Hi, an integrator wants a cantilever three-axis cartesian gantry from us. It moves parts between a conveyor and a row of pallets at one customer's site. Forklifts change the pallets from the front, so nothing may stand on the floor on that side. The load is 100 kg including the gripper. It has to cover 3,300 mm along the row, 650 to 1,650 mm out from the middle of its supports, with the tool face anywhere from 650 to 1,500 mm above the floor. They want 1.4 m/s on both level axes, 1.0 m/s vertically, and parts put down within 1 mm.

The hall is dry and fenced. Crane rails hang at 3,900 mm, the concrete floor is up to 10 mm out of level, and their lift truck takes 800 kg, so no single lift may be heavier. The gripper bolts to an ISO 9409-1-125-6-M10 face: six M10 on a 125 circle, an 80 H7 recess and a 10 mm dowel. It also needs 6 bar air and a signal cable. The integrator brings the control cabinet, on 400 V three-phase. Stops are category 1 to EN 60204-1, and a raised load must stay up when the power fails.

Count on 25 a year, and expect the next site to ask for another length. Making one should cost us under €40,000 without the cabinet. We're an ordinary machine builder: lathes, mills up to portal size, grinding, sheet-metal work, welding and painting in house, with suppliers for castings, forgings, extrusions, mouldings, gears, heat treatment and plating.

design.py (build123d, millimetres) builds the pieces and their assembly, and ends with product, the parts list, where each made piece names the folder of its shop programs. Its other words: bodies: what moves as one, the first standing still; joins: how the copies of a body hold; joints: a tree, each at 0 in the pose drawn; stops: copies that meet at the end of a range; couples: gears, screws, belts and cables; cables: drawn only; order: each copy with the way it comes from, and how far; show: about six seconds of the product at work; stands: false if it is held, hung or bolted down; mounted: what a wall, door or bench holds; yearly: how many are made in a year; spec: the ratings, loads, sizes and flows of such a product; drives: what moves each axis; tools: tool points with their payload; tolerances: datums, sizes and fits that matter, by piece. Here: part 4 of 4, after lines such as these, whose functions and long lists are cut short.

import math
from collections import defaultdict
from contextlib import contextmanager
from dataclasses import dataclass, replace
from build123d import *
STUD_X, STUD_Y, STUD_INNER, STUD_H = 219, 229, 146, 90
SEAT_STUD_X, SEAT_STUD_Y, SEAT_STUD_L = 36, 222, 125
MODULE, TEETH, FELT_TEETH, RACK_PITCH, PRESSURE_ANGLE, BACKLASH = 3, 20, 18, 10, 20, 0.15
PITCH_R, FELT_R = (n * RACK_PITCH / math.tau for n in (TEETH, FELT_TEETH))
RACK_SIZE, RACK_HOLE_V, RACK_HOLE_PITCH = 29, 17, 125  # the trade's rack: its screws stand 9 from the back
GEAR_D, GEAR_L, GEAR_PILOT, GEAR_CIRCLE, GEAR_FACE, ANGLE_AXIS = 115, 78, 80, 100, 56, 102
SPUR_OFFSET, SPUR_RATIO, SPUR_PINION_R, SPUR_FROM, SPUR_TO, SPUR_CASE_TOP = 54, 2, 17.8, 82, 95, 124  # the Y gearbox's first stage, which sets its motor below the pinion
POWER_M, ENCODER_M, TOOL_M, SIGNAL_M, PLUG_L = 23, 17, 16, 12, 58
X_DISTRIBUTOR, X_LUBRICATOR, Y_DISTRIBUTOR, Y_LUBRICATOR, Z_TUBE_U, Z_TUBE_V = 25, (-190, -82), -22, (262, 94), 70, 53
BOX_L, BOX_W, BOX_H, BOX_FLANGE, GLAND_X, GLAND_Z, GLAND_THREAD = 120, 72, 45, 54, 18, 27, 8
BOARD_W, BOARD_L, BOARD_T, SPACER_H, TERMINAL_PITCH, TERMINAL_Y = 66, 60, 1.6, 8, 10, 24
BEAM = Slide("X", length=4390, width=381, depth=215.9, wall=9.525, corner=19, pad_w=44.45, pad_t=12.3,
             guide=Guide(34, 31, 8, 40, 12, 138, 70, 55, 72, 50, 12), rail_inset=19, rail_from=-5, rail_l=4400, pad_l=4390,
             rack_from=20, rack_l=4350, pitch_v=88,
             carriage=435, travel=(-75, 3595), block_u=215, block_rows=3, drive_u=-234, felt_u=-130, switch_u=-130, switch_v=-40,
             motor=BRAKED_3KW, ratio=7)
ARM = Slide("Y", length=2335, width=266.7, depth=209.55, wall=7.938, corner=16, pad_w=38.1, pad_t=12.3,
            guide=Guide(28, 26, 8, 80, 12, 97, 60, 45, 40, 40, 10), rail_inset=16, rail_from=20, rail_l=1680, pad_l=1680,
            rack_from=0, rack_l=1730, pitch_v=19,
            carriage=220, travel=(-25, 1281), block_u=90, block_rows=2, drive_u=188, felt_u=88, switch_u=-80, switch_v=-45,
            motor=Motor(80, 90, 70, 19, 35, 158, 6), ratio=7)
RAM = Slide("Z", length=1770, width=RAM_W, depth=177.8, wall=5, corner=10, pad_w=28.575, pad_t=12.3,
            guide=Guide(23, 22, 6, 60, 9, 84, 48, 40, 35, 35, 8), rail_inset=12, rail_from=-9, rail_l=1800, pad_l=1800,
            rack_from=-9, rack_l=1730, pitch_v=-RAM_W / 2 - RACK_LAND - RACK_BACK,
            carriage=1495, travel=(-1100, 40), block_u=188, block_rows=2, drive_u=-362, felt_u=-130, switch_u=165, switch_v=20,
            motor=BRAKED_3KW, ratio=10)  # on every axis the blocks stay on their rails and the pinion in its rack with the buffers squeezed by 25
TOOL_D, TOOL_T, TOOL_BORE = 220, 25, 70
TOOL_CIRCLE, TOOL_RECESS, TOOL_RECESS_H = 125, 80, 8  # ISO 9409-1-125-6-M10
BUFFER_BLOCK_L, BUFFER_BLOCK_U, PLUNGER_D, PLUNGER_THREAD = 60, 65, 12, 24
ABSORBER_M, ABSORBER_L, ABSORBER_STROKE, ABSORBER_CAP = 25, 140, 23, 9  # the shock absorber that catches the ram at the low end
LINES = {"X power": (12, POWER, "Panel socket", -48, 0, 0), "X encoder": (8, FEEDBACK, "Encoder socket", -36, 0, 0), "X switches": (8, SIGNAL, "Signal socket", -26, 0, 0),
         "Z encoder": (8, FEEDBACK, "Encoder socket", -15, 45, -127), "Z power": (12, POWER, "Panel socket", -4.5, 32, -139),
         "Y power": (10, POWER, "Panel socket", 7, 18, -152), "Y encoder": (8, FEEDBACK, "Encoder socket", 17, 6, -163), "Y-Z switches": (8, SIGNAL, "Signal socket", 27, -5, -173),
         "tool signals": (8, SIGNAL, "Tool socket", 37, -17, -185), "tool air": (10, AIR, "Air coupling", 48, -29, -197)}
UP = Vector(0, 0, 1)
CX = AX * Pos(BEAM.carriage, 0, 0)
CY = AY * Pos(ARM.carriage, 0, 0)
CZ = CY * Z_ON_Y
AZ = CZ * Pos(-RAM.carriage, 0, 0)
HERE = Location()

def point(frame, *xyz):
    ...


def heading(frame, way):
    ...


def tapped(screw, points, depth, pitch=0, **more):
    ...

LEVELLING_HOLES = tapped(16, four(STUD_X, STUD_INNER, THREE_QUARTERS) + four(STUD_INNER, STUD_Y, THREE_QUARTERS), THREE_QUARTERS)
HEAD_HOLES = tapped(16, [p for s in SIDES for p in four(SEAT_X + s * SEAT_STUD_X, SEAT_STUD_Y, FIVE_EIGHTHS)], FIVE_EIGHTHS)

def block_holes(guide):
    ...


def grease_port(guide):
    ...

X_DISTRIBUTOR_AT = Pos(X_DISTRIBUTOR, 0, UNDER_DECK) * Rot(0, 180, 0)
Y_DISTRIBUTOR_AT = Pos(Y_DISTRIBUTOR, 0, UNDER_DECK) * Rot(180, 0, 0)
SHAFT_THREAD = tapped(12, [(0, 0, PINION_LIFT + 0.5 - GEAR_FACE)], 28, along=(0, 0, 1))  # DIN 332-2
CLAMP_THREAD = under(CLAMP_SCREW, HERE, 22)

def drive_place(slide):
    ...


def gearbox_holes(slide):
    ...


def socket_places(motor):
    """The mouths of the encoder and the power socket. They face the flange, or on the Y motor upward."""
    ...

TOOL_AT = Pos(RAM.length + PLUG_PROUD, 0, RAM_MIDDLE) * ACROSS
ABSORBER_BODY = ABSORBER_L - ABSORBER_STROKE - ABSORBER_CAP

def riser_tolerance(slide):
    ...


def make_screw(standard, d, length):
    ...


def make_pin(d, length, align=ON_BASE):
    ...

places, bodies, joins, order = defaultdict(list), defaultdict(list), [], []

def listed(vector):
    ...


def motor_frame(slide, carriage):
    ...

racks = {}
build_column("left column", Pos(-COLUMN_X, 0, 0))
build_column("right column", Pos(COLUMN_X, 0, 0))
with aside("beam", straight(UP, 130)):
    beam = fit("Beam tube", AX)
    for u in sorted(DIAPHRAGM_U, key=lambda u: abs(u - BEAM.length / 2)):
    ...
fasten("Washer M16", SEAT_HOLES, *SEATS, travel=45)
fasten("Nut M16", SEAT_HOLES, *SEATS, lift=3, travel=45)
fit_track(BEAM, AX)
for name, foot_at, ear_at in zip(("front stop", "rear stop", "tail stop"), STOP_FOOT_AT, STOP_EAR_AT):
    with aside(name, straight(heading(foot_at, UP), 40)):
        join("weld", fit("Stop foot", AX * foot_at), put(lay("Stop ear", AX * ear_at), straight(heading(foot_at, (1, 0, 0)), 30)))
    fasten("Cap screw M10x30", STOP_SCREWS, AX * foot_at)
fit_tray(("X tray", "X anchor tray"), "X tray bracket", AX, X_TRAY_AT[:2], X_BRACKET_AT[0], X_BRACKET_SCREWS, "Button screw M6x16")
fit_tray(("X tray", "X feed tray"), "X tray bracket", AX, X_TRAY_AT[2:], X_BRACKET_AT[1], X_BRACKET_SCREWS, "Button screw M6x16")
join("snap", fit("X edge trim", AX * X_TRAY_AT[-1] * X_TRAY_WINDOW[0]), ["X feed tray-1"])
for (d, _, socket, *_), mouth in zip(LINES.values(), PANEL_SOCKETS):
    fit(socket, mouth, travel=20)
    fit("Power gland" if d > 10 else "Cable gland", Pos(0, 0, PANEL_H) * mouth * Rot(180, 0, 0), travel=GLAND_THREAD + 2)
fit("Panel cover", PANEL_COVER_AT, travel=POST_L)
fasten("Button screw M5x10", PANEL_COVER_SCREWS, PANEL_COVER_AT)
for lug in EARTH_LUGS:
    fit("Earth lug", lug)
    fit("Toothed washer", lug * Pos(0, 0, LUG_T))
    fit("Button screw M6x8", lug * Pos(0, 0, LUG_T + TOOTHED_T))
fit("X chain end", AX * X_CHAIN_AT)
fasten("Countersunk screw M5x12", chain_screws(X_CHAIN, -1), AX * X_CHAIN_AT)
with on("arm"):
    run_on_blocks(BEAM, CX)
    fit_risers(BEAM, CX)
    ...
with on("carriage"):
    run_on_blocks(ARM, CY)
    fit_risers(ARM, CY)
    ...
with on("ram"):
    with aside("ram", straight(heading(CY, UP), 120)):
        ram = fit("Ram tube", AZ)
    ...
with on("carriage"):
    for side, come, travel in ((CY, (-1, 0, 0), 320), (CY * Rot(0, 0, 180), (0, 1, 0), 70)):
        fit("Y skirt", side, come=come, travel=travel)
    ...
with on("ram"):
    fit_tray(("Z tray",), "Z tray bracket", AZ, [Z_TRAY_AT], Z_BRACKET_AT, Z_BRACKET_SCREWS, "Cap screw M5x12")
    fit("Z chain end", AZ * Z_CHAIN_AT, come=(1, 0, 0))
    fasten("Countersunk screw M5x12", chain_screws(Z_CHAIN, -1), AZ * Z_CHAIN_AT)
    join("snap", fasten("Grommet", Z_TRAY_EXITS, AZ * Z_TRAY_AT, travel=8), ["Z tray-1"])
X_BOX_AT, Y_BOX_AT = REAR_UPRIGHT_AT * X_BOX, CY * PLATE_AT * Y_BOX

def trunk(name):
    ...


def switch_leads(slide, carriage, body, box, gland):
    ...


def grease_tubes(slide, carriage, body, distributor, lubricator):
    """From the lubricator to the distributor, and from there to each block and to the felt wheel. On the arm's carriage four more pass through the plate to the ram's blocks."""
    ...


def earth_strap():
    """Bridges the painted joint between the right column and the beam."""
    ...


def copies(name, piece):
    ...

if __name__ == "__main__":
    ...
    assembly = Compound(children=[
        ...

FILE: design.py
        *copies("Dowel 8x40", make_pin(8, 40)),  # Dowel 8x40
        *copies("Cap screw M3x8", make_screw("ISO4762", 3, 8)),  # Cap screw M3x8
        *copies("Cap screw M5x12", make_screw("ISO4762", 5, 12)),  # Cap screw M5x12
        *copies("Cap screw M5x30", make_screw("ISO4762", 5, 30)),  # Cap screw M5x30
        *copies("Cap screw M6x25", make_screw("ISO4762", 6, 25)),  # Cap screw M6x25
        *copies("Cap screw M6x40", make_screw("ISO4762", 6, 40)),  # Cap screw M6x40
        *copies("Cap screw M8x30", make_screw("ISO4762", 8, 30)),  # Cap screw M8x30
        *copies("Cap screw M8x50", make_screw("ISO4762", 8, 50)),  # Cap screw M8x50
        *copies("Cap screw M8x65", make_screw("ISO4762", 8, 65)),  # Cap screw M8x65
        *copies("Cap screw M8x75", make_screw("ISO4762", 8, 75)),  # Cap screw M8x75
        *copies("Cap screw M10x30", make_screw("ISO4762", 10, 30)),  # Cap screw M10x30
        *copies("Cap screw M12x30", make_screw("ISO4762", 12, 30)),  # Cap screw M12x30
        *copies("Cap screw M16x35", make_screw("ISO4762", 16, 35)),  # Cap screw M16x35
        *copies("Button screw M4x8", make_screw("ISO7380", 4, 8)),  # Button screw M4x8
        *copies("Button screw M5x10", make_screw("ISO7380", 5, 10)),  # Button screw M5x10
        *copies("Button screw M6x8", make_screw("ISO7380", 6, 8)),  # Button screw M6x8
        *copies("Button screw M6x16", make_screw("ISO7380", 6, 16)),  # Button screw M6x16
        *copies("Button screw M10x35", make_screw("ISO7380", 10, 35)),  # Button screw M10x35
        *copies("Countersunk screw M5x12", make_screw("ISO10642", 5, 12)),  # Countersunk screw M5x12
        *copies("Countersunk screw M10x30", make_screw("ISO10642", 10, 30)),  # Countersunk screw M10x30
        *copies("Countersunk screw M12x30", make_screw("ISO10642", 12, 30)),  # Countersunk screw M12x30
        *copies("Set screw M6x6", make_screw("ISO4026", 6, 6)),  # Set screw M6x6
        *copies("Set screw M8x35", make_screw("ISO4026", 8, 35)),  # Set screw M8x35
        *copies("Set screw M12x12", make_screw("ISO4026", 12, 12)),  # Set screw M12x12
    ])


# ================================================================ the product
GREY, SLATE, DARK, RED = "#b9babc paint", "#636466 paint", "#48494b paint", "#cc0510 paint"
S355, S235, DC01 = "structural steel S355", "mild steel S235", "steel DC01"
MADE = [
    (S355, GREY, "Foot plate, Column side, Column web, Head plate, Head cheek, Beam seat, Beam runner, Beam tube, Diaphragm, Beam end plate, Beam tail plate, X rail pad, X rack pad, "
                 "Bracket foot, Upright, Rear upright, Gusset, Low gusset, Arm bearer, Arm tube, Y rail pad, Y rack pad, Arm plug, Arm root plate, Arm end plate, Stop lug, "
                 "Ram tube, Z rail pad, Z rack pad, Ram foot, Ram top, Upper stop, Lower stop, Seat cheek, Stop ear, Stop foot, Upright packer"),
    (S355, DARK, "Corner bar, Foot band, Head band, X edge strip, Y edge strip, X plate, Y plate"),
    (S355, RED, "X shield, Y front shield, Y rear shield, Y shield web"),
    (S355, "blackened steel", "X riser, Y riser, Drive bell, Y drive bell, Z drive bell, Jack block, Buffer block, X buffer block, Pinion washer"),
    (S235, GREY, "X tray bracket, Y tray bracket, Z tray bracket, X chain arm, Chain pad, Connector panel, Panel post, Junction box, Switch flag, Zone flag"),
    (S235, SLATE, "Chain plate, Z chain guide, Z guide rib"),
    (S235, "zinc steel", "Duct stay"),
    (DC01, GREY, "X tray, X anchor tray, X feed tray, Y tray, Y feed tray, Z tray, Ram cap, Box cover, Panel cover"),
    (DC01, SLATE, "Duct cheek, Duct lower web, Duct upper web"),
    (DC01, RED, "X skirt, Y skirt"),
    (DC01, "zinc steel", "Switch bracket, Z switch bracket, Housing shim"),
    ("steel C45", "blackened steel", "Tool flange"),
    ("free-cutting steel 11SMnPb30", "zinc steel", "Felt axle, Z felt axle"),
    ("FR4", "green plastic", "Switch board"),
]
SCREW_STANDARDS = {"Cap": "ISO4762", "Button": "ISO7380", "Countersunk": "ISO10642", "Set": "ISO4026"}


def female(*tables):
    return [{"male": False, "d": h.d, "pitch": h.pitch, "from": listed(p), "to": listed(Vector(p) + Vector(h.along) * h.depth)} for h in tables for p in h.points]


def male(d, pitch, length, at=HERE):
    return [{"male": True, "d": d, "pitch": pitch, "from": listed(at.position), "to": listed(point(at, 0, 0, -length))}]


def bought(name, material, finish, grams=None, threads=None):
    return {"bought": name, "material": material, "finish": finish} | ({"grams": grams} if grams else {}) | ({"threads": threads} if threads else {})


def axis_parts(slide, guide, gearbox, gearbox_grams, motor, motor_grams, chain, chain_grams):
    n, sockets = slide.name, [t for at, d in zip(socket_places(slide.motor), (ENCODER_M, POWER_M)) for t in male(d, 1, -12, at)]
    return {f"{n} rail": bought(guide, "steel", "steel"),
            f"{n} block": bought(guide, "steel", "blackened steel", threads=female(block_holes(slide.guide), grease_port(slide.guide))),
            f"{n} gearbox": bought(gearbox, "steel", "blackened steel", gearbox_grams, female(*gearbox_holes(slide))),
            f"{n} gearbox input": bought(gearbox, "steel", "steel", 500, female(CLAMP_THREAD)),
            f"{n} gearbox output": bought(gearbox, "steel", "steel", 1900, female(SHAFT_THREAD)),
            f"{n} motor": bought(motor, "aluminium", DARK, round(0.75 * motor_grams), sockets),
            f"{n} motor rotor": bought(motor, "steel", "steel", round(0.25 * motor_grams)),
            f"{n} chain": bought(chain, "PA6", "#48494b plastic" if slide is RAM else "#c4c5c7 plastic", chain_grams),
            f"{n} chain end": bought(chain, "PA6", "#c4c5c7 plastic")}


pieces = {name: {"folder": name.lower().replace(" ", "_"), "material": material, "finish": finish} for material, finish, names in MADE for name in names.split(", ")}
pieces["Foot plate"]["threads"], pieces["Head plate"]["threads"] = female(LEVELLING_HOLES), female(HEAD_HOLES)
pieces |= {name: {"bought": f"{SCREW_STANDARDS[name.split()[0]]} {name.split()[-1]}", "finish": "zinc steel"} for name in places if " screw M" in name}
pieces |= {name: {"bought": standard, "finish": "zinc steel"} for name, standard in {
    "Anchor stud": f"ROD M16x{STUD_H}", "Seat stud": f"ROD M16x{SEAT_STUD_L}", "Levelling screw": f"ISO4026 M16x{STUD_H}", "Nut M16": "ISO4032 M16", "Lock nut M16": "ISO4035 M16",
    "Lock nut M8": "ISO4035 M8", "Washer M16": "ISO7089 M16", "Washer M10": "ISO7089 M10", "E-clip": "DIN6799 9", "Dowel 12x32": "ISO2338 12x32", "Dowel 8x20": "ISO2338 8x20",
    "Dowel 8x40": "ISO2338 8x40"}.items()}
BEARINGS, FEEDBACK_KIT = "taper roller output bearings for 6 kN radial (9 kN peak)", "with PTC thermal protector, multiturn absolute encoder and 24 V spring brake"
pieces |= axis_parts(BEAM, "linear roller guide size 35, rail 4400 with three long preloaded blocks, C 74 kN", f"planetary gearbox 115 frame 7:1, 135 Nm, {BEARINGS}, clamping hub 24", 4700,
                     f"AC servo motor 400 V 3 kW 3000 rpm 9.55 Nm, 20 kg cm2, {FEEDBACK_KIT} 20 Nm", 13000, "closed energy chain 120 x 35, R158", 4800)
Y_GEARBOX = f"planetary gearbox 115 frame with an offset spur input stage, 2 x 7 = 14:1, 135 Nm, input to 6000 rpm, {BEARINGS}, clamping hub 19"
pieces |= axis_parts(ARM, "linear guide size 30, rail 1680 with two preloaded blocks", Y_GEARBOX, 4300,
                     f"AC servo motor 400 V 1.5 kW 6000 rpm 2.39 Nm, 2.1 kg cm2, {FEEDBACK_KIT} 5 Nm", 3700, "closed energy chain 120 x 30, R131", 2300)
pieces["Y gearbox sun"] = bought(Y_GEARBOX, "steel", "steel", 480)
pieces |= axis_parts(RAM, "linear guide size 25, rail 1800 with two preloaded blocks", f"right-angle planetary gearbox 115 frame 10:1, 95 Nm, {BEARINGS}, clamping hub 24", 10200,
                     f"AC servo motor 400 V 3 kW 3000 rpm 9.55 Nm, 20 kg cm2, {FEEDBACK_KIT} 20 Nm", 13000, "closed energy chain 70 x 26, R63", 1000)
PLUNGER = "index plunger with rest position, pin 12, stroke 20, M20 x 1.5"
pieces |= {
    "Rack 4350": bought("hardened and ground helical rack module 3, right hand, 29 x 29, matched set 1500 + 1500 + 1350", "steel C45", "steel"),
    "Rack 1730": bought("hardened and ground helical rack module 3, right hand, 29 x 29 x 1730", "steel C45", "steel"),
    "Pinion": bought("case-hardened helical pinion module 3, 20 teeth, left hand, flanks ground and crowned, quality 6, bore 32 H6 with keyway", "case-hardening steel 16MnCr5", "steel"),
    "X buffer": bought("polyurethane buffer 70 x 45, stroke 25, stud M10", "rubber", "#b9babc plastic", 190, male(10, 1.5, 10)),
    "Y buffer": bought("polyurethane buffer 62 x 40, stroke 22, stud M10", "rubber", "#707173 plastic", 160, male(10, 1.5, 10)),
    "Z buffer": bought("polyurethane buffer 40 x 40, stroke 22, stud M8", "rubber", "#707173 plastic", 75, male(8, 1.25, 10)),
    "Shock absorber": bought("hydraulic safety shock absorber M25 x 1.5 with a built-in end stop, stroke 23, 420 J", "steel", "blackened steel", 350, male(ABSORBER_M, 1.5, ABSORBER_BODY)),
    "Lock nut M25": bought("shock absorber lock nut M25 x 1.5", "steel", "blackened steel", threads=female(tapped(ABSORBER_M, [(0, 0, 8)], 8, 1.5))),
    "Felt pinion": bought("felt lubrication pinion module 3, 18 teeth, left hand, bore 12", "felt", "#d8d0b8 plastic", 25),
    "Lubricator": bought("self-contained piston grease lubricator 60 cm3, 30 bar, M6", "PA6", "#8a8b8d plastic", 110, male(6, 1, 8)),
    "Grease distributor": bought("progressive grease distributor, ten outlets for 4 mm tube, spare ones cross-ported", "aluminium", "aluminium", 210),
    "Grease fitting": bought("push-in grease fitting M6 for 4 mm tube", "brass", "nickel", 8, male(6, 1, 6)),
    "Index plunger": bought(PLUNGER, "steel", "blackened steel", threads=male(20, 1.5, PLUNGER_THREAD)),
    "Index plunger pin": bought(PLUNGER, "steel", "blackened steel", 70),
    "Diamond pin": bought("hardened diamond locating pin 12 x 32, shank r6, head g6", "steel", "steel"),
    "Parallel key": bought("parallel key DIN 6885 A 10 x 8 x 40", "steel C45", "steel"),
    "Proximity switch": bought("inductive proximity switch 32 x 20 x 8, 24 V PNP, normally closed, flush, range 5 mm, with lead", "PBT-GF30", "#d9b020 plastic", 20),
    "Motor plug": bought("keyed M23 power plug, 6 poles, 630 V 28 A", "zinc", "nickel", 110, female(tapped(POWER_M, [(0, 0, 0)], 13, 1, along=(0, 0, 1)))),
    "Encoder plug": bought("keyed M17 encoder plug, 12 poles, 60 V", "zinc", "nickel", 60, female(tapped(ENCODER_M, [(0, 0, 0)], 13, 1, along=(0, 0, 1)))),
    "Panel socket": bought("keyed M23 power socket, 6 poles, 630 V 28 A, rear thread M20 x 1.5", "zinc", "nickel", 60, male(20, 1.5, 14)),
    "Encoder socket": bought("keyed M17 encoder socket, 12 poles, 60 V, rear thread M20 x 1.5", "zinc", "nickel", 45, male(20, 1.5, 14)),
    "Signal socket": bought("A-coded M12 sensor socket, 8 poles, 30 V 2 A, rear thread M20 x 1.5", "zinc", "nickel", 35, male(20, 1.5, 14)),
    "Tool socket": bought("keyed M16 socket, 12 poles, 60 V 3 A, rear thread M20 x 1.5", "zinc", "nickel", 45, male(20, 1.5, 14)),
    "Air coupling": bought("bulkhead air coupling for 10 mm hose, M20 x 1.5", "brass", "nickel", 60, male(20, 1.5, 14)),
    "Cable gland": bought("cable gland M20 x 1.5 for 7 to 10.5 mm", "PA6", "#707173 plastic", 12, male(20, 1.5, GLAND_THREAD)),
    "Power gland": bought("cable gland M20 x 1.5 for 10 to 13 mm", "PA6", "#707173 plastic", 12, male(20, 1.5, GLAND_THREAD)),
    "Lead gland": bought("cable gland M20 x 1.5 with an insert for three leads", "PA6", "#707173 plastic", 12, male(20, 1.5, GLAND_THREAD)),
    "Blanking plug": bought("blanking plug M20 x 1.5", "PA6", "#707173 plastic", 4, male(20, 1.5, GLAND_THREAD)),
    "Grommet": bought("rubber grommet 11 x 16 for 3 mm sheet", "rubber", "black rubber", 2),
    "X edge trim": bought("rubber edge trim for 2 mm sheet, 820 long", "rubber EPDM", "black rubber"),
    "Y edge trim": bought("rubber edge trim for 2 mm sheet, 300 long", "rubber EPDM", "black rubber"),
    "Earth lug": bought("tinned ring lug M6 for 10 mm2", "copper", "nickel"),
    "Toothed washer": bought("toothed lock washer DIN 6797 A 6.4", "spring steel", "zinc steel"),
    "Board spacer": bought("hexagon spacer M3 x 8, male and female", "brass", "nickel", 2, male(3, 0.5, 4) + female(tapped(3, [(0, 0, SPACER_H)], 7.2))),
}


def axis_motion(slide, parent, child, carriage):
    """The slide with the hinges of its pinion, rotor and felt wheel, and what couples them. The ram moves, not its carriage, so Z runs against u."""
    n, way, carrier = slide.name, -1 if slide is RAM else 1, parent if slide is RAM else child
    pinion, motor = carriage * drive_place(slide), motor_frame(slide, carriage)
    felt = carriage * Pos(slide.felt_u, slide.pitch_v - FELT_R, 0)
    joints = [{"name": n, "type": "slide", "on": parent, "moves": child, "at": listed(carriage.position), "axis": listed(heading(carriage, (way, 0, 0))), "range": list(slide.travel)}]
    joints += [{"name": f"{n} {name}", "type": "hinge", "on": carrier, "moves": f"{n} {name}", "at": listed(point(at, 0, 0, w)), "axis": listed(heading(at, UP))}
               for name, at, w in (("pinion", pinion, GEAR_FACE + 10), ("rotor", motor, 10), ("felt", felt, RACK_SIZE / 2))]
    couples = [{"follows": f"{n} pinion", "drive": n, "ratio": 360 / (TEETH * RACK_PITCH), "between": [bodies[f"{n} pinion"][2], *racks[n]]},
               {"follows": f"{n} rotor", "drive": f"{n} pinion", "ratio": slide.ratio, "between": [f"{n} gearbox input-1", f"{n} gearbox output-1"], "unit": True},
               {"follows": f"{n} felt", "drive": n, "ratio": 360 / (FELT_TEETH * RACK_PITCH), "between": [bodies[f"{n} felt"][0], *racks[n]]}]
    if slide is ARM:
        joints.append({"name": "Y sun", "type": "hinge", "on": carrier, "moves": "Y sun", "at": listed(point(pinion, 0, 0, GEAR_FACE + GEAR_L)), "axis": listed(heading(pinion, UP))})
        couples[1:2] = [{"follows": "Y sun", "drive": "Y pinion", "ratio": slide.ratio, "between": ["Y gearbox sun-1", "Y gearbox output-1"], "unit": True},
                        {"follows": "Y rotor", "drive": "Y sun", "ratio": -SPUR_RATIO, "between": ["Y gearbox input-1", "Y gearbox sun-1"], "unit": True}]
    return joints, couples


motion = [axis_motion(BEAM, "frame", "arm", CX), axis_motion(ARM, "arm", "carriage", CY), axis_motion(RAM, "carriage", "ram", CZ)]

product = {
    "name": "Cantilever three-axis Cartesian gantry",
    "yearly": 25,
    "pieces": pieces,
    "bodies": dict(bodies),
    "joins": joins,
    "tolerances": {"X riser": riser_tolerance(BEAM), "Y riser": riser_tolerance(ARM)},
    "joints": [joint for joints, _ in motion for joint in joints],
    "couples": [couple for _, couples in motion for couple in couples],
    "stops": [{"joint": "X", "at": BEAM.travel[0], "between": ["X buffer-2", "Stop ear-3"]}, {"joint": "X", "at": BEAM.travel[1], "between": ["X buffer-1", "Stop ear-2"]},
              {"joint": "X", "at": BEAM.travel[0], "between": ["X buffer-4", "Beam tail plate-1"]}, {"joint": "X", "at": BEAM.travel[1], "between": ["X buffer-3", "Stop ear-1"]},
              {"joint": "Y", "at": ARM.travel[0], "between": ["Y buffer-3", "Arm end plate-1"]}, {"joint": "Y", "at": ARM.travel[1], "between": ["Y buffer-2", "Stop lug-1"]},
              {"joint": "Z", "at": RAM.travel[0], "between": ["Shock absorber-1", "Buffer block-1"]}, {"joint": "Z", "at": RAM.travel[1], "between": ["Lower stop-1", "Z buffer-1"]}],
    # Forces at the racks: the motors' peak torque limits X and Y, the gearbox limits Z.
    "drives": [{"joint": "X", "by": ["X motor-1", "X motor rotor-1"], "rated": 1990, "peak": 5980, "speed": 1400, "brake": True},
               {"joint": "Y", "by": ["Y motor-1", "Y motor rotor-1"], "rated": 985, "peak": 2950, "speed": 1400, "brake": True},
               {"joint": "Z", "by": ["Z motor-1", "Z motor rotor-1"], "rated": 2790, "peak": 4700, "speed": 1000, "brake": True}],
    "tools": [{"on": "Tool flange-1", "at": listed(point(AZ * TOOL_AT, 0, 0, TOOL_T)), "payload_kg": 100}],
    # The cabinet (isolator, 25 A breaker, three drives with overload trips, braking resistor, fused 24 V supply, safety controller) stands apart and plugs into the panel behind the right column.
    # Stop, category 1: a stop button, the fence or an overtravel switch makes each drive ramp down at peak current into the braking resistor (X 160 mm, Y 135, Z 90);
    # at rest, or after 0.25 s at the latest, the safety controller opens the safe-torque-off inputs and the three brake outputs.
    # On loss of power or a drive fault the spring brakes alone stop the loaded axes from full speed: X in 290 mm, Y in 280, Z in 140.
    # End zones: from 350 before each buffer the middle switch is open, and the safety controller trips the stop if the axis is faster than its brake, with a fifth less torque, can halt in what is left.
    # The overtravel switches open 10 before the buffers, where that limit is 0.14 m/s. The zone flags' edges also check the encoders' zero.
    # Rails: 400 V three-phase from the drives, 20 A rated and 55 A peak in all; 24 V DC from the cabinet, 10 A; protective earth in every power cable and in the tool's cable.
    # Earth: the cabinet's 10 mm2 lead ends in the lug under the panel, and a strap goes on to the beam; the carriages are earthed through their motors.
    # X motor, 7.5 A and 22 A peak: X drive, "X power" (4 x 2.5 mm2).   X encoder: X drive, "X encoder".
    # Y motor, 4.2 A and 13 A peak: Y drive, "Y power" (4 x 1.5 mm2).   Y encoder: Y drive, "Y encoder".
    # Z motor, 7.5 A and 20 A peak: Z drive, "Z power" (4 x 2.5 mm2).   Z encoder: Z drive, "Z encoder".
    # X, Y and Z brakes, 24 V, 0.9, 0.7 and 0.9 A: each drive's safe brake output, a screened pair in its power cable.
    # Three X switches, 24 V 15 mA each: their leads, the board behind the arm's root, "X switches", the safety controller's inputs.
    # Six Y and Z switches: their leads, the board on the Y carriage, "Y-Z switches", the safety controller's inputs.
    # Tool, 24 V 2 A and air at 6 bar: "tool signals" and "tool air", to the socket and the coupling in the ram's wall above the flange.
    # Plugs: M23 for 400 V, M17 for encoders, M12 for switches and M16 for the tool, so that none fits another kind's socket.
    "cables": [*map(trunk, LINES), earth_strap(), *switch_leads(BEAM, CX, "arm", X_BOX_AT, 0), *switch_leads(ARM, CY, "carriage", Y_BOX_AT, 1), *switch_leads(RAM, CZ, "carriage", Y_BOX_AT, 0),
               *grease_tubes(BEAM, CX, "arm", X_DISTRIBUTOR_AT, X_LUBRICATOR), *grease_tubes(ARM, CY, "carriage", Y_DISTRIBUTOR_AT, Y_LUBRICATOR)],
    "order": order,  # weldments are stress relieved, machined and painted before anything is screwed to them; the index plunger holds the ram until its drive is in
    "show": [{"move": {"Z": -700}, "seconds": 1.2}, {"move": {"Z": -300}, "seconds": 0.9}, {"move": {"X": 2000, "Y": 1100}, "seconds": 2.3},
             {"move": {"Z": -700}, "seconds": 0.9}, {"move": {"Z": -300}, "seconds": 0.9}, {"move": {"X": 0, "Y": 0, "Z": 0}, "seconds": 2.3}],
    "stands": False,  # unanchored it would tip toward the arm; it is grouted on its levelling screws and works inside an interlocked fence
    "mounted": [name for name in bodies["frame"] if name.startswith("Anchor stud")],
    "spec": {"grams": 1700000, "volts": 400, "watts": 7500, "mates": [["Tool flange-1", f"PCD {TOOL_CIRCLE}"]]},
}
